Hello,

We rent automation to contract stamping shops and need a press-tending manipulator that stands on its own control cabinet. It lifts a sheet-metal blank out of one press, swings round and lays it in the next. We would take 150 a year. Hirers set them up in a hurry and crash them, so a swing at full speed into its end stop should cost a few cheap parts, not a drive.

It must carry 25 kg, our suction tool included, to 1,250 mm from the swing axis, and draw in to 700 mm or less. The load's centre lies within 100 mm of the tool axis at full speed, and up to 250 mm at reduced speed. The end of the tool shank must serve every height from 1,150 to 1,500 mm. We need 280° of swing, 90° of blank rotation either way, ten transfers a minute between presses 90° apart, and ±0.2 mm repeatability.

Open dies leave 120 mm of height for arm and tool shank, over a depth of 600 mm. Drawn in, the arm must turn inside a circle of 800 mm radius. The floor space is 1,100 x 700 mm, plugs and feet included, and cable trays hang at 2,000 mm. Please aim for 250 kg, because every unit travels in our vans.

Our tools clamp on a 20 mm round shank with a flat and an M8 thread in its end. Floors take M16 anchor bolts and are seldom level. Supply is single-phase 220 V, 16 A, with 3.1 kW of motors at most, and shop air at 6 bar. Stops must follow IEC 60204-1 and link with the press and the guard. Expect two shifts a day, oil mist, metal dust and 5 to 40 °C.

Works cost should stay under 9,000 euros.

Regards,
Rental fleet purchasing

**Design reasoning**

**What the presses ask of it**

With the load on the tool axis, the worst static case is 25 kg at 1,250 mm: 25 × 9.81 × 1.25 = 307 N m about the swing axis. Entering a die quickly is the other case. I allow the slide 12 m/s² and 2 m/s. Arm and payload together are about 39 kg, so the slide needs 39 × 12 = 468 N before its screw and rotor are counted.

The floor bolts are essential. That braking force acts about 1.55 m up with the lift raised and gives 725 N m. With the arm to the side, the payload adds 232 N m about feet whose edge stands 305 mm from the axis. The weight holds back only some 820 N m. To the front the feet's edge stands only 65 mm from the axis and the payload adds 291 N m, so the bolts' pull is to be worked out for that side.

**Lift below, swing above it, slide on top**

A swing under the lift would turn the whole mast, and the lift's rails would stand in the oil mist. I put the lift inside the cabinet. It raises a 250 mm column through the lid, and the swing drive sits in the column's head. Only a smooth tube passes the wiper.

For reach, two hinged links of 625 mm would fold neatly. They need a second large reducer at the elbow, and straight entry into the die would depend on two joints. Under the price aim, a screw and two rails win.

**Getting 25 kg through a 120 mm gap**

One long arm sliding through the 165 mm hub would be simple, but at full reach it would stand out 1,168 mm. Instead, a fixed beam carries a slider, and the arm stands on a riser that travels with it. The free length is then 760 mm. The same section bends (1,168 / 760)³ = 3.6 times less, so it can stay slim.

The arm is 72 × 45 mm, in aluminium 6063-T6. Under the payload it bends 245 × 760³ / (3 × 69,000 × 368,000) = 1.4 mm. The beam, guides and column add to that. I estimate 5 to 6 mm at the tool, still to be tested. The sag repeats, so places are taught with the load on.

A 750 W motor drives a 20 mm ball screw of 40 mm lead, which gives 2,000 mm/s at 3,000 rpm. It offers 335 N rated and 1,000 N peak. The screw's critical speed is 18.9 × 10⁷ × 17.5 / 919² = 3,900 rpm, so it runs at 77% of it. The slide covers 640 mm, from 610 to 1,250 mm.

**A lift motor beside its screw**

The lift raises about 106 kg with payload, or 1,040 N. A 1.2 kW motor through a 2 to 1 belt and a screw of 20 mm lead gives 500 mm/s, 2,050 N rated and 6,100 N peak.

The motor is 230 mm long. In line under the screw, where there is 64 mm, it would raise the lowest tool position from 1,110 to about 1,276 mm. On top of the screw it would go through the lid. So it stands alongside. Four size 25 blocks on two rails guide the carriage.

**Swinging with the cables inside**

A hollow cycloidal reducer of 110 to 1 turns the hub. It is driven by a second 750 W motor of the same frame, with 210 N m rated and 630 N m peak. The motor could reach 164°/s, but its drive is limited to 130°/s for the sake of the end stop. Its main bearing takes 980 N m of tilt. Even if the arm's 14 kg all sat at the tool, with the load 250 mm further out, the static tilt would be 368 + 172 = 540 N m.

Cables rise through the bore. They twist 161° to each side over 1.6 m, about 100° a metre, and are rated for 180°. That saves slip rings. The working range is 320°.

**A stop that is meant to be spent**

Loaded at full reach, the swing stores about ½ × 51 × 2.27² = 131 J at 130°/s. The motor may push on through the stop and add 153 J. Hydraulic absorbers of 45 J and 12 mm stroke would have to take the 131 J and 630 / 0.1 × 0.012 = 76 J from the motor. That needs five to a side, and there is no room beside the hub.

An aluminium tube, 19.05 × 1.47 × 35 mm, folds instead: 24.5 mm at 15 kN takes 367 J. Driven slowly against the stop, the dog presses with 630 / 0.1 = 6.3 kN, which the tube bears unharmed. One tube between two steel caps serves both directions. One piece from each length of tube is crushed on the press and must fold at 15 to 18 kN.

Lift and slide use two hydraulic absorbers at each end.

**Turning the blank**

A motor at the tip would fill the die gap. The 400 W motor and its 50 to 1 gearbox stand on the arm's rear, and a 25 mm belt runs inside the arm. With the load 100 mm off axis, slide braking asks 25 × 12 × 0.1 = 30 N m; the drive gives 36 N m peak. The swing must keep to the same 12 m/s² at the tool, since its full torque at full reach would give 630 / 51 × 1.25 = 15 m/s². A crossed roller bearing carries the 61 N m of a load 250 mm off axis: 2 × 61 / 0.052 + 0.44 × 245 = 2,450 N, against its 10.6 kN.

**Making 150 a year**

Cabinet, mast and column are laser-cut steel, bent or rolled and welded. Faces that carry guides are ground after welding. Castings would need patterns and the same machining.

Beam and arm are sawn from extrusions. Milling the beam from solid would turn about 12 of 16 kg into chips, which the cost aim rules out. Bearing blocks are milled from aluminium bar. Motors, reducers, screws, guides and the electrics, but for one interface board, are catalogue parts.

**Power, stops and dirt**

The motors add up to 1.2 + 0.75 + 0.75 + 0.4 = 3.1 kW. Lift, swing and slide have spring brakes. A safety relay joins the cabinet, pendant, guard and press stops. It orders a quick stop at once, and after 0.5 s removes torque and opens two contactors.

The door is sealed and the fan openings have filter mats. Two drag chains carry the cables along the lift and the slide. An ejector in the arm's housing makes the vacuum from air regulated to 5 bar.

**Building and mending it**

Base and mast come first, then the lift, carriage and column. Swing drive, wrist and tool drive are built on the bench. Walls and lid follow, then beam and arm. The column's cables are laid in before the beam closes their way through the hub.

After a swing crash, four screws free the stop block. Tube and caps are renewed, dog and screws are checked, and the places are taught again. The lift's brake acts through the belt, so the column must be lowered or propped before that belt is slackened. Nothing holds the column if the belt breaks, so before release a spring brake must be added on the screw itself, with a sensor that closes it when screw and motor no longer turn together. To stop the load it needs more than 1,040 × 0.02 / 2π = 3.3 N m; its room is to be worked out.

**Check against the brief**

- Payload 25 kg at 1,250 mm: met by the sums above, with 5 to 6 mm of sag. With the load 250 mm off axis, swing and slide must slow down.
- Drawn in to 700 mm: met, 610 mm.
- Shank heights: met, 1,110 to 1,510 mm; the sag lowers the upper end to about 1,504 mm.
- Swing 280°: met, 320°. Blank rotation 90° either way: met, 180°.
- Ten transfers a minute: to be tested. Two swings of 0.9 s at 130°/s, four slide strokes of 0.5 s, about 0.9 s of lifting and 0.5 s of gripping make about 5.2 s, against 6 s.
- Repeatability ±0.2 mm: to be tested.
- Die gap 120 mm over 600 mm: met, 95 mm over 700 mm.
- Turning circle 800 mm: met, 693 mm at the beam's tail.
- Floor space: met, about 925 × 610 mm.
- Headroom 2,000 mm: met, 1,801 mm raised and 1,818 mm with the absorbers closed.
- Mass 250 kg: missed. I estimate 275 kg. Before the series is released, base plate, mast and walls must lose these 25 kg and the added brake's weight; how thin they can be without more sag is to be worked out.
- Shank and M16 anchors: met in size, 20 mm with a flat and an M8 thread, and slots 18 mm wide; the feet are shimmed.
- Motors within 3.1 kW: met. Supply of 220 V, 16 A: to be tested, since all four motors at rated power take 3,100 / 220 = 14 A before losses. The cycle's mean current, with losses and power factor, must be worked out first. Shop air at 6 bar: met, regulated to 5 bar.
- IEC 60204-1, two shifts and temperature: to be tested. Oil mist and metal dust: missed. The G3 filter mats stop only coarse dust, so the cabinet needs finer filters or closed cooling, sized for 40 °C.
- Cheap repair after a swing crash: to be tested with the load on the tool axis, not yet met with it 100 mm off. At the motor's full 164°/s the tube's margin would be only 5 J with the load on the tool axis; with the load's centre 100 mm further out, the tube would fall about 21 J short at 15 kN. So the swing drive is limited to 130°/s: even with the load 250 mm off axis, ½ × (51 + 25 × (1.5² − 1.25²)) × 2.27² + 153 = 329 J then stays below the tube's 367 J. This costs about 0.2 s per transfer, which the 5.2 s above include. With the load 100 mm off the tool axis, the blow also twists the tool's belt drive with about 15,000 × 0.1 / 51 × 1.25 × 25 × 0.1 = 92 N m, against its 36 N m. A slipping clutch or a stronger drive is still to be designed for that.
- Works cost: not costed; prices of the bought parts and the shop's hours are needed to judge it.

One more weak spot: the slide's two absorbers take 90 J, and the loaded slide with its screw and rotor brings about 89 J. A motor still pushing at 1,000 N over 12 mm would add 12 J and exceed them. Such a blow, at least 90 J / 12 mm = 7.5 kN some 100 mm above the swing's main bearing, also tilts that bearing by 750 N m. With the payload's 307 N m this passes 980 N m for an instant, and is to be tested. The lift's absorbers fall short too: going down with the motor pushing, ½ × 106 × 0.5² + (1,040 + 6,100) × 0.012 = 99 J, before screw and rotor. Both axes need absorbers of more energy and longer stroke, or less speed and torque near their ends, and the reducer's maker must state its limit for a brief tilt.

The model still lacks the brake on the lift's screw with its sensor, the clutch or stronger drive for the tool, the better absorbers or gentler ends of travel for lift and slide, the finer filters or closed cooling, and the lighter base plate, mast and walls.

design.py (build123d, millimetres) builds the pieces and their assembly, and ends with product, the parts list, where each made piece names the folder of its shop programs. Its other words: bodies: what moves as one, the first standing still; joins: how the copies of a body hold; joints: a tree, each at 0 in the pose drawn; after: joints that move first; holds_by: the pair that keeps a setting, or hand, or load; stops: copies that meet at the end of a range; loops: pins that close a linkage; couples: gears, screws, belts and cables; cables: drawn only; order: each copy with the way it comes from, and how far; show: about six seconds of the product at work; stands: false if it is held, hung or bolted down; mounted: what a wall, door or bench holds; bends: pressed aside as the other moves; carries: the load of its use; yearly: how many are made in a year; spec: the ratings, loads, sizes and flows of such a product; drives: what moves each axis; tools: tool points with their payload; unit: two parts of one bought reducer or screw; tolerances: datums, sizes and fits that matter, by piece. Part 1 of 6:

FILE: design.py
"""Four-axis press-tending manipulator in its control cabinet: lift, swing, slide and tool rotation."""

import functools
import math
from typing import NamedTuple

from build123d import *


# The origin lies on the floor under the swing axis; the cabinet's front faces +x, the arm points to +y.
PX, NX, PY, NY, PZ, NZ = (1, 0, 0), (-1, 0, 0), (0, 1, 0), (0, -1, 0), (0, 0, 1), (0, 0, -1)
SIDES = (-1, 1)

# ---------------------------------------------------------------- stock and standards
COVER_T, SKIN_T, BRACKET_T, SHEET_T, TUBE_T = 1.52, 1.9, 2.28, 3.04, 3.42
BAND_T, CAP_T, RIB_T, PLATE_T, SLAB_T = 4.76, 6.35, 9.53, 12.7, 15.88
GROUND_T, SHELF_T, RING_T = 15.5, 12.4, 9.2  # plates with one face ground after welding
FIT = 0.1  # gap of pieces that are set into each other
LEAD_IN = 0.5
PLAY = 0.5  # gap beside an extruded or bent wall
PRESS = 0.03  # a dowel's tight hole is reamed this much under
DIAMOND_HEAD, DIAMOND_WAIST, DIAMOND_LAND = 5.97, 4.5, 1.5  # in a hole of 6 H7 it lets the holes' distance differ by 0.05 each way
EDGE_BREAK = 0.3  # on all cut edges that a hand meets, not drawn; where no machine breaks them, they are dressed by hand before the coat
SHIM = 0.5  # nominal; chosen to fit
PITCH, FINE = {3: 0.5, 4: 0.7, 5: 0.8, 6: 1, 8: 1.25, 10: 1.5, 12: 1.75, 14: 1.5, 16: 2}, (14,)
CORE = {3: 2.5, 4: 3.3, 5: 4.2, 6: 5, 8: 6.8, 10: 8.5, 12: 10.2, 14: 12.5, 16: 14}
CLEAR = {3: 3.4, 4: 4.5, 5: 5.5, 6: 6.6, 8: 9, 10: 11, 12: 13.5, 14: 15.5, 16: 17.5}
COUNTERBORE = {4: 8, 5: 10, 6: 11, 8: 14.5}
CAP_HEAD = {3: (5.5, 2.5), 4: (7, 3), 5: (8.5, 4), 6: (10, 5), 8: (13, 6), 12: (18, 10)}  # ISO 4762: head, key
BUTTON_HEAD = {3: (5.7, 2), 4: (7.6, 2.5), 5: (9.5, 3), 6: (10.5, 4), 8: (14, 5)}  # ISO 7380
SUNK_HEAD, SUNK_KEY = 2.24, {4: 2.5, 5: 3, 6: 4, 8: 5}  # ISO 10642
HEX_NUT = {4: (7, 3.2), 5: (8, 4.7), 6: (10, 5.2), 16: (24, 14.8)}  # ISO 4032: across flats, height
KEYWAY = {14: (5, 3, 2.3), 16: (5, 3, 2.3), 17: (5, 3, 2.3), 19: (6, 3.5, 2.8), 20: (6, 3.5, 2.8)}  # DIN 6885: width, depth in the shaft and in the hub
CIRCLIP = {15: (14.3, 1), 20: (19, 1.2)}  # DIN 471: groove, thickness
CROSSED_ROLLER_BEARING_D = 40  # bore
CROSSED_ROLLER_BEARING_OD = 65  # outer diameter
CROSSED_ROLLER_BEARING_B = 10  # width
CROSSED_ROLLER_BEARING_PITCH = 52.0  # rollers' circle
CROSSED_ROLLER_BEARING_ROLLER = 3.8  # roller diameter, about
CROSSED_ROLLER_BEARING_SEAM = 65  # diameter at which the split shows
BEARINGS = {7204: (20, 47, 14), 6204: (20, 47, 14), 7002: (15, 32, 9), 6002: (15, 32, 9),
            "crossed": (CROSSED_ROLLER_BEARING_D, CROSSED_ROLLER_BEARING_OD, CROSSED_ROLLER_BEARING_B)}
CLINCH_NUT, CLINCH_SHANK = {3: (4.2, 6.3, 1.5), 4: (5.4, 7.9, 2), 5: (6.4, 8.7, 2)}, 0.9  # hole, body, height
DRILL_POINT = 0.3  # height of a 118 degree point, in diameters


class Servo(NamedTuple):
    frame: float
    pilot: float
    circle: float
    bolt: int
    flange: float
    length: float
    cap: float
    shaft: int
    reach: float


class Guide(NamedTuple):
    rail_w: float
    rail_h: float
    bolt: int
    sink: float
    height: float
    gap: float
    block_w: float
    block_l: float
    steel_l: float
    holes: float
    thread: float


class BallNut(NamedTuple):
    screw: float
    lead: float
    body: float
    length: float
    flange: float
    flange_t: float
    flats: float
    circle: float
    bolt: int


class Belt(NamedTuple):
    pitch: float
    width: float
    tooth: float
    back: float
    cord: float  # the pitch line's height above the pulley's teeth


SERVO_400 = Servo(60, 50, 70, 4, 7, 95, 24, 14, 30)
SERVO_750 = Servo(80, 70, 90, 6, 8, 124, 26, 19, 35)  # short series, with its brake
SERVO_1200 = Servo(110, 95, 130, 8, 12, 230, 40, 19, 55)
SERVO_SPIGOT, PLUG_H, PLUG_W, PLUG_L, PLUG_OFF = 3, 16, 12, 18, 7
GUIDE_25 = Guide(23, 22, 6, 9, 40, 5.5, 48, 84, 58, 35, 8)
GUIDE_15 = Guide(15, 15, 4, 5.3, 28, 4.3, 34, 61.4, 39.4, 26, 5)
RAIL_PITCH = 60
NUT_25 = BallNut(25, 20, 47, 57, 74, 12, 56, 60, 6)
NUT_20 = BallNut(20, 40, 39, 47, 62, 10, 46, 50, 5)
AT5, AT10 = Belt(5, 25, 1.2, 1.5, 0.6), Belt(10, 25, 2.5, 2, 0.9)
ABSORBER_M, ABSORBER_L, ABSORBER_STROKE, ABSORBER_CAP, ABSORBER_NUT = 14, 70, 12, (7, 4), (17, 6)  # hydraulic end stop of lift and slide, 45 J
ABSORBER_REACH = ABSORBER_STROKE + ABSORBER_CAP[1]
OVERTRAVEL = 5  # from each end of a working stroke to its absorbers

# ---------------------------------------------------------------- cabinet
FRONT, REAR, HALF, CORNER = 150, -670, 225, 70
PLINTH_Z, SILL, EAVES, TOP = 20, 120, 895, 925
SEAM_X, SEAM_SCREW_X, SEAM_PITCH, SEAM_MID = -112, -102, 183, 503
POST_X, POST_W, POST_LEG, POST_L = -140, 50, 25, 754
WALL_FOOT, WALL_RETURN, WALL_SCREW_Y, WALL_SCREW_XS = 45, 25, 192, (-600, -400, -170)
LID_LAP, LID_SCREW_Z, LID_SCREW_X, LID_SCREW_Y = 3, 888, 25, 90
LIP_Z, LIP_END, REAR_LIP_L, SIDE_LIP_X, SIDE_LIP_L = 880, -20, 380, -420, 400
CROSSBAR_XS, CROSSBAR_H = (-480, -130), 80
ANCHOR_XS, ANCHOR_W, ANCHOR_OUT, ANCHOR_IN, ANCHOR_R = (-555, 20), 90, 305, 125, 12
ANCHOR_SLOT, ANCHOR_SLOT_L = 18, 35  # for an M16 floor bolt
STUD_Y, STUD_L = 155, 140
DOOR_X, DOOR_Z, DOOR_W, DOOR_H, DOOR_R, DOOR_GAP = -422, 510, 392, 650, 2, 2.5
DOOR_DEEP, PIVOT_IN, PIVOT_BACK, DOOR_SWING = 18, 12, 10, 110.5
LUG_W, LUG_DEEP, JAMB_L, JAMB_LIP, JAMB_BACK = 50, 20, 660, 22, 4
DOOR_SEAL, SEAL_GAP = (12, 4.5), 3  # the foam is squeezed by a third
LIP_SEAL, LIP_SEAL_PRESS, EDGE_SEAL_L, HINGE_SEAL_L = (10, 2, 5.5), 0.4, 352, 646  # foot's width and thickness, height
LOCK_X, LOCK_Z, LOCK_W, LOCK_H, LOCK_ABOVE, LOCK_T = -557, 550, 32, 132, 25, 7
LOCK_BOSS, LOCK_SHAFT, LOCK_SQUARE, CAM_L, CAM_T, CAM_RAMP, LOCK_SCREWS = 22, 12, 8, 58, 3, (2.3, 65), (-40, -95)
WIPER_D, WIPER_FRONT, WIPER_T, WIPER_SET, WIPER_CIRCLE, COLUMN_GAP = 302, 142, 1, 0.85, 286, 10
WALL_IN = HALF - SKIN_T
REAR_OUT, REAR_IN = REAR + SKIN_T, REAR + 2 * SKIN_T
LID_Z = TOP - SHEET_T
JAMB_RISE = DOOR_DEEP + SEAL_GAP
PIVOT_X, PIVOT_Y = DOOR_X + DOOR_W / 2 - DOOR_GAP - PIVOT_IN, PIVOT_BACK - HALF

# ---------------------------------------------------------------- lift
LIFT_STROKE = 400
FOOT_WINDOW, CARRIAGE_WINDOW = (110, 80), (80, 105, 235)  # length, width; width, from, to
FOOT_X0, FOOT_X1, FOOT_HALF, FOOT_BOLT_XS, FOOT_BOLT_Y, FOOT_PIN_X = -440, -170, 135, (-420, -300, -186), 113, -260
MAST_HALF, MAST_TOP, MAST_WINDOW = 125, 905, (96, 45)
RIB_Y, RIB_ROOT, RIB_TIP = 75, 190, 40
RAIL_Y, RAIL_Z, RAIL_L, PAD_W, PAD_H = 100, 558, 680, 38.1, 25
CARRIAGE_X, CARRIAGE_Z, COLUMN_Z, BLOCK_ZS = -130, 230, 500, (275, 440)
GUSSET_Y, GUSSET_TIP, GUSSET_NOSE = 54, 105, 30
HAND_HOLE, EDGE_GUARD, STUD_ROOM = (140, 94), (64, 1.5, 6), 14  # length, width; length, wall, legs
SUPPORT_W, SUPPORT_DEEP, SUPPORT_H, SUPPORT_AXIS, SUPPORT_TOP = 120, 60, 40, 34, 240
SUPPORT_BOLT_Y, SUPPORT_BOLT_Z, SUPPORT_CAP, SUPPORT_CAP_BOLT, SUPPORT_HOLE = 33, 10, 52, 20, 41
LIFT_BUFFER_Y, LIFT_BUFFER_PROUD = 50, 32
NUT_BRACKET_H, NUT_BRACKET_BOLT_Y, NUT_BRACKET_BOLT_Z = 50, 36, 13
LIFT_JOURNAL, LIFT_END, LIFT_END_L, LIFT_PULLEY_Z = 56, 17, 42, 142
LIFT_TEETH, LIFT_BELT_TEETH, PULLEY_HUB_L = (48, 24), 100, 10
MOTOR_PLATE, MOTOR_POSTS, MOTOR_POST_D, MOTOR_POST_L, BELT_TAKE_UP = (184, 130), (70, 50), 19.05, 49, 8
LIFT_JACK_Y, LIFT_JACK_L = 33, 40
FOOT_TOP = SILL + SLAB_T
BLOCK_X = CARRIAGE_X - GROUND_T
RAIL_X = BLOCK_X - GUIDE_25.height
MAST_X = RAIL_X - PAD_H
MAST_BACK = MAST_X - GROUND_T
SCREW_X = MAST_X + SUPPORT_AXIS
SHELF_Z = COLUMN_Z - SHELF_T
NUT_BRACKET_Z = SUPPORT_TOP + LIFT_BUFFER_PROUD + OVERTRAVEL
LIFT_NUT_Z = NUT_BRACKET_Z + NUT_BRACKET_H
UPPER_SUPPORT_Z = LIFT_NUT_Z + LIFT_STROKE + OVERTRAVEL + LIFT_BUFFER_PROUD
SUPPORT_TOPS = (SUPPORT_TOP, UPPER_SUPPORT_Z + SUPPORT_H)
LIFT_FLOAT_Z = SUPPORT_TOPS[1] - 2 * BEARINGS[7204][2]  # the floating bearing rises from its shoulder as the screw warms
MOTOR_PLATE_Z = FOOT_TOP + MOTOR_POST_L

# ---------------------------------------------------------------- column and swing
COLUMN_D, COLUMN_TOP, HUB_D, HUB_Z, BEAM_Z = 250, 1000, 165, 1002, 1056
HEAD_T, RING_BORE, RING_CIRCLE, RING_NOTCH, RING_PROUD, TUBE_SEAM = 20, 198, 221, (84, 108), 0.5, 0.5
REDUCER_D, REDUCER_PILOT, REDUCER_CIRCLE, REDUCER_FLANGE, REDUCER_DEEP = 181, 140, 166, 18, 50  # size 27C
OUTPUT_D, OUTPUT_H, OUTPUT_CIRCLE, OUTPUT_BORE = 128, 25, 104, 43
SWING_OFFSET, SWING_MOTOR_DROP, SWING_RATIO, PINION_D = 66, 65, 110, 30
HUB_BORE, HUB_SLOT_W, HUB_SLOT_H, HUB_SLOT_ANGLE, HUB_GRIP = 60, 34, 22, -60, 18
CORD_GRIP_AT, CORD_GRIP_T, CORD_GRIP_SQUEEZE = 55, 10, 1.2  # 12% of the rubber in line with the cables
LINER_BORE, LINER_FLANGE, COIL_D, COIL_ZS, COIL_TURNS, SERVICE_LOOP = 38, (56, 3), 140, (615, 810, 870), 2.75, (98, 48, 600, 770)
DOG_D, DOG_L, DOG_SET, DOG_Z, DOG_ANGLE, DOG_GAP = 16, 70, 44, 1015, 60, 1
BUFFER_X, BUFFER_D, BUFFER_WALL, BUFFER_L, BUFFER_PLAY = 100, 19.05, 1.47, 35, 0.4
BUFFER_CAP_D, BUFFER_CAP_FACE, BUFFER_CAP_T, BUFFER_CAP_EDGE, BUFFER_SPIGOT, BUFFER_NOSE = 30, 26, 3, 1, 1.5, (14, 5, 4)  # the nose's foot, tip and height
TROUGH_XS, TROUGH_DEEP = (93.3, 109), 1.5
STOP_IN, STOP_L, STOP_H, STOP_R, STOP_ROOM_R = 86, 58, 33, 6, 5
STOP_FOOT_YS, STOP_SUNK, STOP_BOLT_XS, STOP_BOLT_Y, STOP_BOLT_SEAT = (23, 44), 6, (94, 108), 36.5, 6
STRIKE_X, STRIKE_Y = BUFFER_X - BUFFER_NOSE[1] / 2, BUFFER_L / 2 + BUFFER_CAP_T + BUFFER_NOSE[2]  # where the dog meets a cap's nose
SWING_MIDDLE = -90  # the cabinet's front
SWING_HALF = round(180 - math.degrees(math.atan2(STRIKE_Y, STRIKE_X) + math.asin(DOG_D / 2 / math.hypot(STRIKE_X, STRIKE_Y))), 1)
SWING_RANGE = tuple(round(SWING_MIDDLE + s * SWING_HALF, 1) for s in SIDES)
STOP_ANGLE = DOG_ANGLE + SWING_MIDDLE + 180
HEAD_Z = COLUMN_TOP - HEAD_T
OUTPUT_Z = HEAD_Z + OUTPUT_H

# ---------------------------------------------------------------- beam and slide; heights count from the beam's underside
BEAM_W, BEAM_H, BEAM_REAR, BEAM_FRONT = 100, 64, -490, 455
STRIP_W, STRIP_Z, RISER_Z, RISER_T, RISER_REAR, RISER_FRONT = 65, 77, 86, RIB_T, -370, -150
HOOD_REAR, HOOD_Z, HOOD_TOP, HOOD_SCREW = -683, 4, 92, (-502, 74)
BEAM_FLOOR, BEAM_WALL, SEAT_Z, TRACK_X, AXIS_Z = 10, 5, 9, 27, 49
TRACK_Y, TRACK_L, RUNNER_YS = 15, 840, (-358, -253)
SLIDE_STROKE = 640
SLIDE_RANGE = (-OVERTRAVEL, SLIDE_STROKE + OVERTRAVEL)
SLIDE_BUFFER_PROUD, SLIDE_BUFFER_X, SLIDER_BUFFER_X, NUT_FLOAT = 13, 35, 27, 0.4
SLIDER_REAR, SLIDER_L, SLIDER_W, SLIDER_TOP, SLIDER_BOSS_Z, SLIDER_BOSS_L = -432, 210, 88, 73, 27, 42
WING_Z, WING_GAP, WING_REAR, SCREW_WAY, RISER_BOLT_X, RISER_BOLT_YS = 65, 68, -378, 21.4, 43, (-358, -305, -253)
REAR_BLOCK_T, END_BOLT_XS, STRIP_BOLT_X, BLOCK_SEAT_R = 30, (12, 39), 24, 6.5
MOUNT_L, MOUNT_Z, MOUNT_BORE, MOUNT_LIP, MOUNT_NECK, MOUNT_BOLTS, MOUNT_GRIP = 66, 8, 46, 3, 28, (39, 14), 20
SLIDE_JOURNAL, SLIDE_END, SLIDE_END_L, COUPLING, COUPLING_SCREW_X = 32, 12, 18, (40, 48), 14
TRAY_Z, TRAY_X, TRAY_FRONT, TRAY_LIP, TRAY_UP = 12, 115, 190, 16.5, 26
TRAY_REAR, TRAY_TAIL, TRAY_TAIL_W, TRAY_SCREW_YS = -515, -670, 14, (-440, -290, -140, 10, 160)
DUCT_Z, DUCT_TOP, DUCT_STEP, DUCT_FRONT, DUCT_SCREW_YS = -10, 56, -495, -240, (-655, -470, -265)
SLIDER_Z = SEAT_Z + GUIDE_15.height
SLIDER_FRONT = SLIDER_REAR + SLIDER_L
FRONT_BLOCK_Y = SLIDER_FRONT + SLIDE_RANGE[1] + SLIDE_BUFFER_PROUD
END_BLOCK_W = BEAM_W - 2 * BEAM_WALL - 2 * PLAY
SLIDE_SHOULDER_Y = BEAM_REAR + MOUNT_LIP + SHIM + 2 * BEARINGS[7002][2]
SLIDE_FLOAT_Y = FRONT_BLOCK_Y + 1
SLIDE_MOTOR_Y = BEAM_REAR - MOUNT_L
SCREW_Z = BEAM_Z + AXIS_Z

# ---------------------------------------------------------------- sliding arm and tool; heights count from the arm's underside
ARM_W, ARM_H, HOUSING_REAR, HOUSING_FRONT, HOUSING_H, ARM_TIP = 72, 45, -365, -42, 100, 658
TOOL_Y, DRIVE_Y, STUB_D, STUB_L, YOKE_L, YOKE_T, YOKE_R, TIP_SCREW = 610, -300, 20, 42, 90, 12, 24, 38
PORT_X, PORT_ZS, HOUSING_SCREW_YS, BRACKET_SCREW_YS = 30.5, (5, 40), (-315, -90), (-209, -182)
ARM_WALL, ARM_FLOOR, ARM_BOSS, ARM_BOLT_X, ARM_BOLT_YS = 3, 6, (11, 9), 30, (-335, -255, -210, -165)
ARM_LEDGE = 8  # depth of the upper screw ledges, under which the belt runs free
ARM_WINDOW, WINDOW_SLACK, WRIST_LID = 58, 14, (66, 92)
DECK_FRONT, DECK_SCREW_X, DECK_SCREW_YS, AIR_DROP_Y = -72, 29, (-339, -235, -105), -75
JACK_Y, JACK_X, JACK_Z, JACK_L = -59, 18, 5.5, 25
GEARBOX_L, GEARBOX_PILOT, GEARBOX_CIRCLE, GEARBOX_SHAFT, GEARBOX_REACH, TOOL_RATIO = 100, 50, 70, 16, 45, 50
YOKE_BORE, YOKE_SPIGOT, BOSS_CIRCLE, YOKE_SCREW_ANGLE, CAP_SCREW_ANGLE = 54, 5, 75, 40, 72
COLLAR_D, COLLAR_H, PULLEY_Z, TOOL_TEETH, STUB_FLAT = 47.5, 3, 10.5, 16, (9, 22)
END_WASHER_D, END_WASHER_T = 30, 6
EJECTOR_Y, EJECTOR, GROMMET_AT = -155, (30, 90, 55), (-258, 75)
GROMMET, TUBE_GROMMET = (30, 24, 36), (10, 6.4, 14)  # hole, bore, outside
FITTING_Y, FITTING_SLOT = -39, (13, 18)  # width, length
HATCH_YS, HATCH_ZS, HATCH_LAP = (-343, -64), (25, 80), 13  # heights above the arm
TOOL_RANGE = (-180, 180)
ARM_Z = BEAM_Z + RISER_Z + RISER_T
ARM_REAR = HOUSING_REAR + COVER_T
DECK_Z = ARM_Z + ARM_H
DECK_TOP = DECK_Z + RIB_T
DECK_W = ARM_W - 2 * COVER_T - PLAY
RING_Z = -YOKE_T - 2 * FIT  # the bearing stands proud of its seat, so that the cap presses it
RING_TOP = RING_Z + BEARINGS["crossed"][2]
AIR_Z = ARM_FLOOR + 3.5

# ---------------------------------------------------------------- drag chains, 25 x 38 inside
LINK_PITCH, LINK_H, LINK_W, LINK_INSIDE, LINK_PIN, LINK_BAR, LINK_BEND = 46, 36, 52, 38, 10, (9, 5), 50
CHAIN_END_L, CHAIN_END_HOLES, CHAIN_END_FLOOR, CHAIN_RISE = 40, (30, 10), 4, 134
CHAIN_X, CHAIN_Y, CHAIN_LYING, CHAIN_FREE, CHAIN_REACH = 84, 136, 13, 11, -324
HANGER_X, HANGER_Z, HANGER_FREE, HANGER_REACH = -15, 500, 10, 150
CHAIN_Z = BEAM_Z + TRAY_Z + LINK_H / 2
POWER_D, SIGNAL_D, LANE, LANE_OFF = 7, 6, 8, 4.5  # cables, and their places side by side
HANGER_Y = GUSSET_Y - LINK_H / 2 + CHAIN_RISE

# ---------------------------------------------------------------- electrics
PANEL_X, PANEL_Z, PANEL_W, PANEL_H, PANEL_OFF, PANEL_EDGE = -445, 525, 410, 670, 20, 15
PANEL_Y = WALL_IN - PANEL_OFF - BRACKET_T
DRIVE_Z, DRIVE_H, DRIVE_LUG = 700, 170, 12
DRIVES = {"lift": (-590, 85, 180), "swing": (-505, 65, 170), "slide": (-430, 65, 170), "tool": (-365, 45, 135)}  # x, width, depth
CONTROLLER_AT, CONTROLLER = (-570, 520), (140, 110, 45)
BOARD_AT, BOARD, BOARD_HOLES, BOARD_TERMINALS, BOARD_OFF = (-435, 520), (100, 80, 1.6), (45, 35), (18, 33), 10
DIN_AT, DIN_L = (-492, 380), 306
DIN_DEVICES = {"Power supply": (-607, 40, 125, 113), "Breaker": (-566, 36, 82, 70), "Contactor": (-523, 45, 78, 86), "Second contactor": (-476, 45, 78, 86),
               "Safety relay": (-429, 45, 98, 96), "Terminal row": (-380, 48, 56, 46)}  # x, width, height, depth
FILTER_AT, FILTER = (-570, 265), (90, 52, 45)
RESISTORS_AT, RESISTOR = {"slide": (-345, 505), "swing": (-303, 505), "lift": (-261, 505)}, (40, 150, 20)
REGULATOR_AT, REGULATOR, REGULATOR_PORTS = (30, 360), (44, 120, 56), (26, 20)  # outside the rear wall; the ports lie so far out and up
EARTH_XS, BASE_STUD_AT, WALL_STUD_X, DOOR_STUD_X, EARTH_STUD_ZS = (-505, -480, -455), (-480, 0), -190, -290, (300, 400, 650, 760)
COVER_STUD_X, LID_STUD_AT = -50, (-260, -170)
LUG_REACH, LUG_T = 8, 2
FAN_AT, OUTLET_AT, FAN, FAN_HOLES = (0, 215), (-20, 800), (120, 25), 52.5
VENT_D, GRILLE_T, FILTER_MAT = 108, 10, (114, 7)
PENDANT_AT, PENDANT, PENDANT_MAGNET = (65, 630), (250, 170, 45), (4, 60, 6)
STOP_AT, ISOLATOR_AT, ISOLATOR_HOLES = (-150, 820), (-150, 700), 24
SOCKETS_AT, GLAND_AT, AIR_INLET_AT = ((-110, 480), (-60, 480), (-10, 480), (40, 480)), (-165, 215), (150, 165)  # pendant, press, next robot, guard and line stop


# ================================================================ features
class Bore(NamedTuple):
    """A drilled hole. thread: its tapped length; sink: a countersink's diameter; head and seat: a counterbore's diameter and depth."""

    at: tuple
    along: tuple
    d: float
    depth: float
    through: bool = True
    tap: int = 0
    thread: float = 0
    sink: float = 0
    head: float = 0
    seat: float = 0
    ream: bool = False


def on_x(x, points):
    return [(x, y, z) for y, z in points]


def on_y(y, points):
    return [(x, y, z) for x, z in points]


def on_z(z, points):
    return [(x, y, z) for x, y in points]


def grid(us, vs):
    return [(u, v) for u in us for v in vs]


def pair(half, middle=0):
    return (middle - half, middle + half)


def row(middle, pitch, count):
    return [middle + pitch * (k - (count - 1) / 2) for k in range(count)]


def polar(circle, angles, centre=(0, 0)):
    return [(centre[0] + circle / 2 * math.cos(math.radians(a)), centre[1] + circle / 2 * math.sin(math.radians(a))) for a in angles]


def rotated(angle, points):
    return [tuple(Vector(x, y).rotate(Axis.Z, angle))[:2] for x, y in points]


def square_of(circle, centre=(0, 0)):
    return polar(circle, range(45, 360, 90), centre)


def plain(d, points, along, depth, through=True):
    return [Bore(p, along, d, depth, through) for p in points]


def clear(m, points, along, depth):
    return plain(CLEAR[m], points, along, depth)


def tapped(m, points, along, depth):
    return [Bore(p, along, CORE[m], depth, tap=m, thread=depth) for p in points]


def blind(m, points, along, thread):
    return [Bore(p, along, CORE[m], thread + 3 * PITCH[m], False, m, thread) for p in points]


def sunk(m, points, along, depth):
    return [Bore(p, along, CLEAR[m], depth, sink=SUNK_HEAD * m) for p in points]


def counterbored(m, points, along, depth, seat):
    return [Bore(p, along, CLEAR[m], depth, head=COUNTERBORE[m], seat=seat) for p in points]


def clinched(m, points, along, depth):
    return plain(CLINCH_NUT[m][0], points, along, depth)


def reamed(d, points, along, depth, through=True):
    return [Bore(p, along, d, depth, through, ream=True) for p in points]


def about(origin, bores):
    """The bores in the coordinates of a piece whose origin lies there."""
    return [b._replace(at=tuple(u - v for u, v in zip(b.at, origin))) for b in bores]


def facing(at, way, x_way=None):
    """The place of a piece whose z axis points that way."""
    return Location(Plane(at, x_dir=x_way, z_dir=way))


def turned(profile):
    """A body of revolution about z, from (diameter, z) corners."""
    with BuildPart() as body:
        with BuildSketch(Plane.XZ):
            Polygon(*[(d / 2, z) for d, z in profile], align=None)
        revolve(axis=Axis.Z)
    return body.part


@functools.cache
def bore_room(bore):
    mouth = [(bore.d, 0)]
    if bore.sink:
        mouth = [(bore.sink, 0), (bore.d, (bore.sink - bore.d) / 2)]
    if bore.head:
        mouth = [(bore.head, 0), (bore.head, bore.seat), (bore.d, bore.seat)]
    if bore.tap and bore.thread < bore.depth:
        mouth = [(bore.tap, 0), (bore.tap, bore.thread), (bore.d, bore.thread)]
    elif bore.tap:
        return turned([(0, 0), (bore.tap, 0), (bore.tap, bore.depth), (0, bore.depth)])
    return turned([(0, 0), *mouth, (bore.d, bore.depth), (0, bore.depth + (0 if bore.through else DRILL_POINT * bore.d))])


def drill(bores):
    kinds = {}
    for bore in bores:
        kinds.setdefault(bore._replace(at=None, along=None), []).append(facing(bore.at, bore.along))
    for kind, places in kinds.items():
        with Locations(*places):
            add(bore_room(kind), mode=Mode.SUBTRACT)


def box(xs, ys, zs, mode=Mode.ADD):
    with Locations((sum(xs) / 2, sum(ys) / 2, sum(zs) / 2)):
        Box(abs(xs[1] - xs[0]), abs(ys[1] - ys[0]), abs(zs[1] - zs[0]), mode=mode)


def cylinder(d, z0, z1, at=(0, 0), mode=Mode.ADD):
    with Locations((*at, (z0 + z1) / 2)):
        Cylinder(d / 2, abs(z1 - z0), mode=mode)


def rectangle(us, vs, radius=0, mode=Mode.ADD):
    with Locations((sum(us) / 2, sum(vs) / 2)):
        if radius:
            RectangleRounded(abs(us[1] - us[0]), abs(vs[1] - vs[0]), radius, mode=mode)
        else:
            Rectangle(abs(us[1] - us[0]), abs(vs[1] - vs[0]), mode=mode)


def seat_room(d, depth):
    """The room of a bearing seat or pilot bore, from z = 0 inward, with its lead-in."""
    return turned([(0, 0), (d + 2 * LEAD_IN, 0), (d, LEAD_IN), (d, depth), (0, depth)])


def seat(d, depth, at, along):
    with Locations(facing(at, along)):
        add(seat_room(d, depth), mode=Mode.SUBTRACT)


def flange(start, end, out, up, reach, t, wider=0):
    """A square bend of radius t on the edge from start to end of a sheet's outer face, and its leg, which may be wider than the bend."""
    section = Plane((Vector(start) + Vector(end)) / 2, x_dir=out, z_dir=Vector(out).cross(Vector(up)))
    half = (Vector(end) - Vector(start)).length / 2
    with BuildPart() as bend:
        with BuildSketch(section):
            with Locations((0, 2 * t)):
                Circle(2 * t)
                Circle(t, mode=Mode.SUBTRACT)
            rectangle((0, 2 * t), (0, 2 * t), mode=Mode.INTERSECT)
        extrude(amount=half, both=True)
        with BuildSketch(section):
            rectangle((t, 2 * t), (2 * t, reach))
        extrude(amount=half + wider, both=True)
    return bend.part


def zed(t, foot, rise, lip, length):
    """A Z section along z: its foot lies on y = 0 toward -x, its lip's outer face at y = rise toward +x."""
    with BuildPart() as section:
        box((-t, 0), (2 * t, rise - 2 * t), pair(length / 2))
        add(flange((0, 2 * t, -length / 2), (0, 2 * t, length / 2), NY, NX, foot, t))
        add(flange((-t, rise - 2 * t, -length / 2), (-t, rise - 2 * t, length / 2), PY, PX, lip, t))
    return section.part


def plan(inset, end):
    """The cabinet's outline from above, drawn in by inset, as far back as x = end."""
    with BuildSketch() as outline:
        rectangle((end, FRONT - inset), pair(HALF - inset))
        fillet(outline.vertices().group_by(Axis.X)[-1], CORNER - inset)
    return outline.sketch


def wrap(inset, t, end):
    """The section of a sheet that runs round the cabinet's front."""
    with BuildSketch() as band:
        add(plan(inset, end))
        add(plan(inset + t, end - 1), mode=Mode.SUBTRACT)
    return band.sketch


def key_floor(d):
    return d / 2 - KEYWAY[d][1]


def key_way(d, length, z, height, mode):
    """A key with round ends, or its room, on the +x side of a shaft along z."""
    with BuildSketch(Plane.YZ.offset(key_floor(d))) as outline:
        with Locations((0, z)):
            SlotOverall(length, KEYWAY[d][0], rotation=90)
    extrude(outline.sketch, amount=height, mode=mode)


def belt_centres(belt, teeth, count):
    """The distance between two pulleys at which a belt of count teeth is taut."""
    r1, r2 = (n * belt.pitch / math.tau for n in teeth)
    centres = count * belt.pitch / 2
    for _ in range(20):
        lean = math.asin((r1 - r2) / centres)
        centres = (count * belt.pitch - math.pi * (r1 + r2) - 2 * lean * (r1 - r2)) / (2 * math.cos(lean))
    return centres


# ================================================================ bolt patterns
LIFT_MOTOR_X = SCREW_X - belt_centres(AT5, LIFT_TEETH, LIFT_BELT_TEETH)
STUDS = grid(ANCHOR_XS, pair(STUD_Y))
WALL_SCREWS = grid(WALL_SCREW_XS, pair(WALL_SCREW_Y))
SEAM_SCREWS = grid([SEAM_SCREW_X], row(SEAM_MID, SEAM_PITCH, 5))
REAR_LID_SCREWS = grid(row(0, 160, 3), [LID_SCREW_Z])
WIPER_STUDS = polar(WIPER_CIRCLE, range(30, 360, 60))
FOOT_BOLTS, FOOT_PINS = grid(FOOT_BOLT_XS, pair(FOOT_BOLT_Y)), grid([FOOT_PIN_X], pair(FOOT_BOLT_Y))
POSTS = grid(pair(MOTOR_POSTS[0], LIFT_MOTOR_X), pair(MOTOR_POSTS[1]))
LIFT_MOTOR_BOLTS = square_of(SERVO_1200.circle, (LIFT_MOTOR_X, 0))
RAIL_BOLT_ZS = row(RAIL_Z, RAIL_PITCH, 12)
RAIL_BOLTS = grid(pair(RAIL_Y), RAIL_BOLT_ZS)
RAIL_PINS = grid([RAIL_Y + GUIDE_25.rail_w / 2 + 2], pair(300, RAIL_Z))  # the master rail is pushed against these
PAD_PINS = grid(pair(RAIL_Y), pair(300, RAIL_Z))
BLOCKS = grid(pair(RAIL_Y), BLOCK_ZS)
BLOCK_BOLTS = [p for y, z in BLOCKS for p in grid(pair(GUIDE_25.holes / 2, y), pair(GUIDE_25.holes / 2, z))]
LOWER_SUPPORT_BOLTS = grid(pair(SUPPORT_BOLT_Y), pair(SUPPORT_BOLT_Z, SUPPORT_TOP - SUPPORT_H / 2))
SUPPORT_BOLTS = LOWER_SUPPORT_BOLTS + grid(pair(SUPPORT_BOLT_Y), pair(SUPPORT_BOLT_Z, UPPER_SUPPORT_Z + SUPPORT_H / 2))
SUPPORT_CAP_BOLTS = grid(pair(SUPPORT_CAP_BOLT, SCREW_X), pair(SUPPORT_CAP_BOLT))
LIFT_BUFFERS = grid([SCREW_X], pair(LIFT_BUFFER_Y))
LIFT_JACKS = grid(pair(LIFT_JACK_Y), [MOTOR_PLATE_Z + PLATE_T / 2])
LIFT_NUT_BOLTS = polar(NUT_25.circle, (60, 120, 240, 300), (SCREW_X, 0))
NUT_BRACKET_BOLTS = grid(pair(NUT_BRACKET_BOLT_Y), pair(NUT_BRACKET_BOLT_Z, NUT_BRACKET_Z + NUT_BRACKET_H / 2))
HANGER_BOLTS = grid([MAST_HALF - 12], pair(15, HANGER_Z + 58))
HANGER_END_BOLTS = grid(pair(CHAIN_END_HOLES[1], HANGER_X), [HANGER_Z + CHAIN_END_HOLES[0]])
GUSSET_BOLTS = grid(pair(CHAIN_END_HOLES[1], HANGER_X), [HANGER_Z - HANGER_REACH + CHAIN_END_HOLES[0]])
RING_BOLTS, RING_PINS = polar(RING_CIRCLE, range(0, 360, 60)), polar(RING_CIRCLE, (30, 150))
REDUCER_BOLTS = polar(REDUCER_CIRCLE, [22.5 + 45 * k for k in range(8)])
SWING_MOTOR_BOLTS = square_of(SERVO_750.circle, (0, -SWING_OFFSET))
OUTPUT_BOLTS = polar(OUTPUT_CIRCLE, range(30, 360, 60))
STOP_BLOCK_BOLTS = grid(STOP_BOLT_XS, pair(STOP_BOLT_Y))
SWING_STOP_BOLTS = rotated(STOP_ANGLE, STOP_BLOCK_BOLTS)
BEAM_BOLTS, BEAM_PINS = grid(pair(10), pair(70)), grid([-14], pair(38))
TRACK_BOLTS = grid(pair(TRACK_X), row(TRACK_Y, RAIL_PITCH, 14))
RUNNERS = grid(pair(TRACK_X), RUNNER_YS)
RUNNER_BOLTS = [p for x, y in RUNNERS for p in grid(pair(GUIDE_15.holes / 2, x), pair(GUIDE_15.holes / 2, y))]
REAR_BLOCK_MID, FRONT_BLOCK_MID = BEAM_REAR + REAR_BLOCK_T / 2, (FRONT_BLOCK_Y + BEAM_FRONT) / 2
REAR_BLOCK_BOLTS = grid([s * x for x in END_BOLT_XS for s in SIDES], [REAR_BLOCK_MID])
FRONT_BLOCK_BOLTS = grid(pair(END_BOLT_XS[1]), [FRONT_BLOCK_MID])
REAR_STRIP_BOLTS, FRONT_STRIP_BOLTS = (grid(pair(STRIP_BOLT_X), [y]) for y in (REAR_BLOCK_MID, FRONT_BLOCK_MID))
SLIDE_BUFFERS, SLIDER_BUFFERS = (grid(pair(x), [SCREW_Z]) for x in (SLIDE_BUFFER_X, SLIDER_BUFFER_X))
CROSS_PINS = [(FRONT_BLOCK_MID, SCREW_Z)]
SLIDE_NUT_BOLTS = polar(NUT_20.circle, (30, 150, 210, 330), (0, SCREW_Z))
MOUNT_SCREWS = grid(pair(MOUNT_BOLTS[0]), pair(MOUNT_BOLTS[1], SCREW_Z))
SLIDE_MOTOR_BOLTS = square_of(SERVO_750.circle, (0, SCREW_Z))
HOOD_SCREWS = [(HOOD_SCREW[0], BEAM_Z + HOOD_SCREW[1])]
TRAY_SCREWS = grid(TRAY_SCREW_YS, [BEAM_Z + TRAY_Z + 14])
DUCT_SCREWS = grid(DUCT_SCREW_YS, [BEAM_Z + TRAY_Z - 9.5])
TRAY_END_BOLTS = grid(pair(CHAIN_END_HOLES[1], CHAIN_X), [CHAIN_Y - CHAIN_LYING * LINK_PITCH - CHAIN_END_HOLES[0]])
ARM_END_BOLTS = grid(pair(CHAIN_END_HOLES[1], CHAIN_X), [CHAIN_Y + CHAIN_REACH - CHAIN_END_HOLES[0]])
RISER_BOLTS, ARM_BOLTS = grid(pair(RISER_BOLT_X), RISER_BOLT_YS), grid(pair(ARM_BOLT_X), ARM_BOLT_YS)
LONG_PIN, SHORT_PIN = (11, 9), (9, 7)  # pressed in, standing out; of beam, riser and arm, each has a round dowel and a diamond pin
RISER_PINS, ARM_PINS = [(RISER_BOLT_X, -329), (-RISER_BOLT_X, -230)], [(-ARM_BOLT_X, -322), (ARM_BOLT_X, -187)]
PORTS = grid(pair(PORT_X), [ARM_Z + z for z in PORT_ZS])
BRACKET_SCREWS = grid(BRACKET_SCREW_YS, [ARM_Z + PORT_ZS[1]])
DECK_SCREWS = grid(pair(DECK_SCREW_X), DECK_SCREW_YS)
JACK_BOLTS, JACKS = grid(pair(DECK_SCREW_X), [JACK_Y]), grid(pair(JACK_X), [DECK_Z + JACK_Z])
HOUSING_SCREWS = grid(HOUSING_SCREW_YS, [DECK_Z + RIB_T / 2])
HATCH_SCREWS = grid(HOUSING_SCREW_YS, [DECK_Z + z + s * 7 for s, z in zip(SIDES, HATCH_ZS)])
GEARBOX_BOLTS, TOOL_MOTOR_BOLTS = square_of(GEARBOX_CIRCLE, (0, DRIVE_Y)), square_of(SERVO_400.circle, (0, DRIVE_Y))
EJECTOR_BOLTS = grid([0], pair(EJECTOR[1] / 2 + LUG_REACH, EJECTOR_Y))
TIP_SCREWS = grid([0], pair(TIP_SCREW, TOOL_Y))
YOKE_BOLTS, BOSS_BOLTS = (polar(BOSS_CIRCLE, (*pair(a), *pair(a, 180)), (0, TOOL_Y)) for a in (YOKE_SCREW_ANGLE, CAP_SCREW_ANGLE))
PANEL_RAIL_ZS = pair(PANEL_H / 2 - PANEL_EDGE, PANEL_Z)
PANEL_SCREWS = grid(row(PANEL_X, PANEL_W / 2 - PANEL_EDGE, 3), PANEL_RAIL_ZS)
DRIVE_SCREWS = grid([x for x, _, _ in DRIVES.values()], pair(DRIVE_H / 2 + DRIVE_LUG / 2, DRIVE_Z))
DIN_SCREWS = grid(pair(DIN_L / 2 - 10, DIN_AT[0]), [DIN_AT[1]])
LUG_SCREWS = [p for (x, z), size in ((CONTROLLER_AT, CONTROLLER), (FILTER_AT, FILTER), *[(at, RESISTOR) for at in RESISTORS_AT.values()])
              for p in grid([x], pair(size[1] / 2 + LUG_REACH, z))]
REGULATOR_SCREWS = grid([REGULATOR_AT[0]], pair(REGULATOR[1] / 2 + LUG_REACH, REGULATOR_AT[1]))
BOARD_SCREWS = grid(pair(BOARD_HOLES[0], BOARD_AT[0]), pair(BOARD_HOLES[1], BOARD_AT[1]))
EARTH_SCREWS = grid(EARTH_XS, [FILTER_AT[1]])
FAN_SCREWS, OUTLET_SCREWS = (grid(pair(FAN_HOLES, y), pair(FAN_HOLES, z)) for y, z in (FAN_AT, OUTLET_AT))
ISOLATOR_SCREWS = grid(pair(ISOLATOR_HOLES, ISOLATOR_AT[0]), pair(ISOLATOR_HOLES, ISOLATOR_AT[1]))
LOCK_BOLTS = grid([LOCK_X], [LOCK_Z + z for z in LOCK_SCREWS])


def lid_screws(inset):
    """Place and way in of the six screws under the lid's rim: one on each side, one on each corner, two on the front."""
    screws = []
    for side in SIDES:
        (x, y), = polar(2 * (CORNER - inset), [45 * side], (FRONT - CORNER, side * (HALF - CORNER)))
        screws += [((LID_SCREW_X, side * (HALF - inset), LID_SCREW_Z), (0, -side, 0)),
                   ((x, y, LID_SCREW_Z), (-math.sqrt(0.5), -side * math.sqrt(0.5), 0)),
                   ((FRONT - inset, side * LID_SCREW_Y, LID_SCREW_Z), NX)]
    return screws


# ================================================================ base
BASE_AT = (0, 0, SILL - PLATE_T)
BASE_HOLES = about(BASE_AT, tapped(12, on_z(SILL, FOOT_BOLTS), NZ, PLATE_T) + reamed(8 - PRESS, on_z(SILL, FOOT_PINS), NZ, PLATE_T)
                   + tapped(6, on_z(SILL, WALL_SCREWS), NZ, PLATE_T) + clear(16, on_z(SILL, STUDS), NZ, PLATE_T))


def make_base_plate():
    with BuildPart() as plate:
        with BuildSketch() as outline:
            add(plan(BAND_T + FIT, REAR + BAND_T + FIT))
            fillet(outline.vertices().group_by(Axis.X)[0], BAND_T)
        extrude(amount=PLATE_T)
        drill(BASE_HOLES)
    return plate.part


def make_crossbar():
    with BuildPart() as bar:
        box(pair(CAP_T / 2), pair(HALF - BAND_T - FIT), (-CROSSBAR_H, 0))
    return bar.part


def make_front_plinth():
    with BuildPart() as band:
        extrude(wrap(0, BAND_T, SEAM_X), amount=SILL - PLINTH_Z)
    return band.part


def make_rear_plinth():
    """One side and half of the rear; the origin is the middle of the corner's edge."""
    half = (SILL - PLINTH_Z) / 2
    with BuildPart() as band:
        box((2 * BAND_T, SEAM_X - REAR - FIT), (0, BAND_T), pair(half))
        add(flange((2 * BAND_T, 0, -half), (2 * BAND_T, 0, half), NX, PY, HALF, BAND_T))
    return band.part


ANCHOR_HOLES = tapped(16, [(0, 0, SLAB_T)], NZ, SLAB_T)


def make_anchor_plate():
    """The legs are set to height at the works; on site the robot is levelled with shims under these plates."""
    with BuildPart() as plate:
        with BuildSketch():
            rectangle(pair(ANCHOR_W / 2), (STUD_Y - ANCHOR_OUT, STUD_Y - ANCHOR_IN), ANCHOR_R)
            with Locations((0, STUD_Y - ANCHOR_OUT)):
                SlotOverall(2 * ANCHOR_SLOT_L, ANCHOR_SLOT, rotation=90, mode=Mode.SUBTRACT)
        extrude(amount=SLAB_T)
        drill(ANCHOR_HOLES)
    return plate.part


# ================================================================ cabinet
def wall_at(side):
    return (REAR, side * HALF, SILL)


def side_wall(side):
    """A side wall with its foot and its rear return; the origin is the lower rear corner."""
    length, height, bend, inward = SEAM_X - REAR - 2 * FIT, EAVES - SILL, 2 * SKIN_T, (0, -side, 0)
    with BuildPart() as wall:
        box((bend, length), (0, -side * SKIN_T), (bend, height))
        add(flange((bend, 0, bend), (length, 0, bend), NZ, inward, WALL_FOOT, SKIN_T))
        add(flange((bend, 0, bend), (bend, 0, height), NX, inward, WALL_RETURN, SKIN_T))
        drill(about(wall_at(side), clear(6, on_z(SILL + SKIN_T, grid(WALL_SCREW_XS, [side * WALL_SCREW_Y])), NZ, SKIN_T)))
    return wall.part


def make_door_wall():
    with BuildPart() as wall:
        add(side_wall(-1))
        with BuildSketch(Plane.XZ):
            rectangle(pair(DOOR_W / 2, DOOR_X - REAR), pair(DOOR_H / 2, DOOR_Z - SILL), DOOR_R)
        extrude(amount=-SKIN_T, mode=Mode.SUBTRACT)
    return wall.part


def make_far_wall():
    return side_wall(1)


REAR_WALL_AT, COVER_HOLE = (REAR_OUT, 0, SILL), CLEAR[5]  # a size up for M4, to suit the welded shell

REAR_WALL_HOLES = about(REAR_WALL_AT, [b for d, points in (
    (COVER_HOLE, REAR_LID_SCREWS), (CLEAR[4], FAN_SCREWS + OUTLET_SCREWS + ISOLATOR_SCREWS + REGULATOR_SCREWS), (12, [ISOLATOR_AT]), (22.3, [STOP_AT]),
    (20.3, SOCKETS_AT), (25.3, [GLAND_AT]), (14.3, [AIR_INLET_AT])) for b in plain(d, on_x(REAR_OUT, points), PX, SKIN_T)])


def make_rear_wall():
    with BuildPart() as wall:
        with BuildSketch(Plane.YZ):
            rectangle(pair(WALL_IN - SKIN_T - FIT), (0, EAVES - SILL))
            with Locations(*[(y, z - SILL) for y, z in (FAN_AT, OUTLET_AT)]):
                Circle(VENT_D / 2, mode=Mode.SUBTRACT)
        extrude(amount=SKIN_T)
        drill(REAR_WALL_HOLES)
    return wall.part


POST_AT = (POST_X, -WALL_IN, SEAM_MID)
POST_HOLES = about(POST_AT, clinched(4, on_y(-WALL_IN, SEAM_SCREWS), PY, SHEET_T))


def make_seam_post():
    bend = 2 * SHEET_T
    with BuildPart() as post:
        box((bend, POST_W), (0, SHEET_T), pair(POST_L / 2))
        add(flange((bend, 0, -POST_L / 2), (bend, 0, POST_L / 2), NX, PY, POST_LEG, SHEET_T))
        drill(POST_HOLES)
    return post.part


COVER_AT = (0, 0, SILL)
COVER_TOP_HOLES = about(COVER_AT, [b for at, way in lid_screws(0) for b in plain(COVER_HOLE, [at], way, SKIN_T + 1)])
COVER_SEAM_HOLES = about(COVER_AT, [b for s in SIDES for b in plain(COVER_HOLE, on_y(s * HALF, SEAM_SCREWS), (0, -s, 0), SKIN_T)])


def make_front_cover():
    with BuildPart() as cover:
        extrude(wrap(0, SKIN_T, SEAM_X), amount=EAVES - SILL)
        drill(COVER_TOP_HOLES + COVER_SEAM_HOLES)
    return cover.part


def make_jamb():
    return zed(SKIN_T, 24, JAMB_RISE, JAMB_LIP, JAMB_L)


PANEL_RAIL_LIP = 24
PANEL_RAIL_HOLES = clinched(5, on_y(PANEL_OFF, grid([PANEL_RAIL_LIP / 2], row(0, PANEL_W / 2 - PANEL_EDGE, 3))), NY, BRACKET_T)


def make_panel_rail():
    with BuildPart() as rail:
        add(zed(BRACKET_T, 22, PANEL_OFF, PANEL_RAIL_LIP, PANEL_W))
        drill(PANEL_RAIL_HOLES)
    return rail.part


LUG_HOLES = tapped(5, [(0, 0, 0)], NZ, CAP_T)


def make_hinge_lug():
    with BuildPart() as lug:
        with BuildSketch() as outline:
            rectangle(pair(LUG_W / 2), (SKIN_T - PIVOT_BACK, SKIN_T - PIVOT_BACK + LUG_DEEP))
            fillet(outline.vertices().group_by(Axis.Y)[-1], 8)
        extrude(amount=-CAP_T)
        drill(LUG_HOLES)
    return lug.part


DOOR_AT = (DOOR_X, -HALF, DOOR_Z)
DOOR_HALF_W, DOOR_HALF_H = DOOR_W / 2 - DOOR_GAP, DOOR_H / 2 - DOOR_GAP
DOOR_PIVOTS = about(DOOR_AT, [b for s in SIDES for b in plain(6.2, [(PIVOT_X, PIVOT_Y, DOOR_Z + s * DOOR_HALF_H)], (0, 0, -s), SKIN_T)])


def make_door():
    x, z = DOOR_HALF_W - 2 * SKIN_T, DOOR_HALF_H - 2 * SKIN_T
    with BuildPart() as door:
        box(pair(x), (0, SKIN_T), pair(z))
        for s in SIDES:
            add(flange((s * x, 0, -z), (s * x, 0, z), (s, 0, 0), PY, DOOR_DEEP, SKIN_T))
            add(flange((-x, 0, s * z), (x, 0, s * z), (0, 0, s), PY, DOOR_DEEP, SKIN_T))
        drill(DOOR_PIVOTS + about(DOOR_AT, plain(LOCK_BOSS + 0.5, [(LOCK_X, -HALF, LOCK_Z)], PY, SKIN_T) + clear(4, on_y(-HALF, LOCK_BOLTS), PY, SKIN_T)))
    return door.part


LID_AT = (0, 0, LID_Z)
LID_HOLES = plain(4, on_z(SHEET_T, WIPER_STUDS), NZ, SHEET_T)


def make_lid_plate():
    with BuildPart() as plate:
        with BuildSketch():
            add(plan(BAND_T - LID_LAP + FIT, REAR - LID_LAP + BAND_T))
            Circle(COLUMN_D / 2 + COLUMN_GAP, mode=Mode.SUBTRACT)
        extrude(amount=SHEET_T)
        drill(LID_HOLES)
    return plate.part


def make_lid_rim():
    with BuildPart() as rim:
        extrude(wrap(-LID_LAP, BAND_T, REAR - LID_LAP), amount=TOP - EAVES)
    return rim.part


def make_lid_end():
    with BuildPart() as strip:
        box((0, BAND_T), pair(HALF + LID_LAP - BAND_T - FIT), (0, TOP - EAVES))
    return strip.part


LIP_AT, LIP_INSET = (0, 0, LIP_Z), SKIN_T + FIT / 2
LIP_HOLES = about(LIP_AT, [b for at, way in lid_screws(LIP_INSET) for b in tapped(4, [at], way, BAND_T + 0.1)])


def make_front_lip():
    with BuildPart() as lip:
        extrude(wrap(LIP_INSET, BAND_T, LIP_END), amount=LID_Z - LIP_Z)
        drill(LIP_HOLES)
    return lip.part


REAR_LIP_AT = (REAR_IN, 0, LIP_Z)
REAR_LIP_HOLES = about(REAR_LIP_AT, tapped(4, on_x(REAR_IN, REAR_LID_SCREWS), PX, BAND_T))


def make_rear_lip():
    with BuildPart() as lip:
        box((0, BAND_T), pair(REAR_LIP_L / 2), (0, LID_Z - LIP_Z))
        drill(REAR_LIP_HOLES)
    return lip.part


def make_side_lip():
    """Backs a side wall's upper edge against a knock."""
    with BuildPart() as lip:
        box(pair(SIDE_LIP_L / 2), pair(SHEET_T / 2), (0, LID_Z - LIP_Z))
    return lip.part


def stud_ring(bore, t):
    with BuildPart() as ring:
        with BuildSketch():
            Circle(WIPER_D / 2)
            rectangle((WIPER_FRONT, WIPER_D), pair(WIPER_D), mode=Mode.SUBTRACT)  # clears the lid's front lip
            Circle(bore / 2, mode=Mode.SUBTRACT)
            with Locations(*WIPER_STUDS):
                Circle(CLEAR[4] / 2, mode=Mode.SUBTRACT)
        extrude(amount=t)
    return ring.part


def make_wiper():
    """Its thin lip stands free across the whole gap round the column, and folds either way."""
    return stud_ring(COLUMN_D - 1, WIPER_T)


def make_wiper_ring():
    return stud_ring(COLUMN_D + 2 * COLUMN_GAP, SKIN_T)


PANEL_AT = (PANEL_X, PANEL_Y, PANEL_Z)
PANEL_NUTS = {5: DRIVE_SCREWS + EARTH_SCREWS, 4: DIN_SCREWS + LUG_SCREWS, 3: BOARD_SCREWS}
PANEL_NUT_HOLES = about(PANEL_AT, [b for m, points in PANEL_NUTS.items() for b in clinched(m, on_y(PANEL_Y, points), PY, BRACKET_T)])


def make_panel():
    with BuildPart() as panel:
        with BuildSketch(Plane.XZ):
            RectangleRounded(PANEL_W, PANEL_H, 6)
        extrude(amount=-BRACKET_T)
        drill(PANEL_NUT_HOLES + about(PANEL_AT, clear(6, on_y(PANEL_Y, PANEL_SCREWS), PY, BRACKET_T)))
    return panel.part


BOARD_HOLE = 3.2


def make_interface_board():
    with BuildPart() as board:
        with BuildSketch():
            Rectangle(*BOARD[:2])
            with GridLocations(2 * BOARD_HOLES[0], 2 * BOARD_HOLES[1], 2, 2):
                Circle(BOARD_HOLE / 2, mode=Mode.SUBTRACT)
        extrude(amount=BOARD[2])
    return board.part


# ================================================================ lift
FOOT_AT = (MAST_X, 0, SILL)
FOOT_HOLES = about(FOOT_AT, clear(12, on_z(FOOT_TOP, FOOT_BOLTS), NZ, SLAB_T) + reamed(8, on_z(FOOT_TOP, FOOT_PINS), NZ, SLAB_T) + tapped(8, on_z(FOOT_TOP, POSTS), NZ, SLAB_T))


def make_mast_foot():
    with BuildPart() as foot:
        with BuildSketch():
            rectangle((FOOT_X0 - MAST_X, FOOT_X1 - MAST_X), pair(FOOT_HALF), 10)
            rectangle(pair(FOOT_WINDOW[0] / 2, round(LIFT_MOTOR_X - MAST_X)), pair(FOOT_WINDOW[1] / 2), 15, Mode.SUBTRACT)  # room to slip the belt on
        extrude(amount=SLAB_T)
        drill(FOOT_HOLES)
    return foot.part


MAST_AT = (MAST_X, 0, FOOT_TOP)
MAST_HOLES = about(MAST_AT, tapped(6, on_x(MAST_BACK, RAIL_BOLTS + HANGER_BOLTS + LIFT_JACKS), PX, GROUND_T) + tapped(8, on_x(MAST_BACK, SUPPORT_BOLTS), PX, GROUND_T)
                   + reamed(6 - PRESS, on_x(MAST_BACK, PAD_PINS), PX, GROUND_T))


def make_mast_plate():
    with BuildPart() as plate:
        with BuildSketch(Plane.YZ):
            rectangle(pair(MAST_HALF), (0, MAST_TOP - FOOT_TOP))
            RectangleRounded(MAST_WINDOW[0], 2 * MAST_WINDOW[1], 8, mode=Mode.SUBTRACT)  # way of the belt
        extrude(amount=-GROUND_T)
        drill(MAST_HOLES)
    return plate.part


def make_mast_rib():
    height = EAVES - FOOT_TOP
    with BuildPart() as rib:
        with BuildSketch(Plane.XZ):
            Polygon((0, 0), (0, height), (-RIB_TIP, height), (-RIB_ROOT, RIB_TIP / 2), (-RIB_ROOT, 0), align=None)
        extrude(amount=RIB_T / 2, both=True)
    return rib.part


PAD_AT = (MAST_X, RAIL_Y, RAIL_Z)
PAD_HOLES = about(PAD_AT, clear(6, on_x(RAIL_X, grid([RAIL_Y], RAIL_BOLT_ZS)), NX, PAD_H) + reamed(4 - PRESS, on_x(RAIL_X, RAIL_PINS), NX, 8.5, False)
                  + reamed(6, on_x(RAIL_X, PAD_PINS[2:]), NX, PAD_H))


def make_rail_pad():
    with BuildPart() as pad:
        box((0, PAD_H), pair(PAD_W / 2), pair(RAIL_L / 2))
        drill(PAD_HOLES)
    return pad.part


SUPPORT_AT, SUPPORT_SEAT = (SCREW_X, 0, SUPPORT_TOP), 9
SUPPORT_HOLES = about(SUPPORT_AT, blind(5, on_z(SUPPORT_TOP, SUPPORT_CAP_BOLTS), NZ, 12) + tapped(ABSORBER_M, on_z(SUPPORT_TOP, LIFT_BUFFERS), NZ, SUPPORT_H)
                      + counterbored(8, on_x(MAST_X + SUPPORT_DEEP, LOWER_SUPPORT_BOLTS), NX, SUPPORT_DEEP, SUPPORT_SEAT))


def make_screw_support():
    """Holds the pair of angular contact bearings at the lift screw's foot, or the floating bearing at its top."""
    _, outside, width = BEARINGS[7204]
    with BuildPart() as block:
        box((-SUPPORT_AXIS, SUPPORT_DEEP - SUPPORT_AXIS), pair(SUPPORT_W / 2), (-SUPPORT_H, 0))
        cylinder(SUPPORT_HOLE, -SUPPORT_H, 0, mode=Mode.SUBTRACT)
        seat(outside, 2 * width, (0, 0, 0), NZ)
        drill(SUPPORT_HOLES)
    return block.part


SUPPORT_CAP_HOLES = about(SUPPORT_AT, clear(5, on_z(SUPPORT_TOP + CAP_T, SUPPORT_CAP_BOLTS), NZ, CAP_T))


def make_support_cap():
    with BuildPart() as cap:
        with BuildSketch():
            RectangleRounded(SUPPORT_CAP, SUPPORT_CAP, 6)
            Circle(SUPPORT_HOLE / 2, mode=Mode.SUBTRACT)
        extrude(amount=CAP_T)
        drill(SUPPORT_CAP_HOLES)
    return cap.part


NUT_BRACKET_AT, NUT_BRACKET_BACK = (SCREW_X, 0, LIFT_NUT_Z), 29
NUT_BRACKET_HOLES = about(NUT_BRACKET_AT, blind(6, on_z(LIFT_NUT_Z, LIFT_NUT_BOLTS), NZ, 15) + blind(8, on_x(BLOCK_X, NUT_BRACKET_BOLTS), NX, 17))
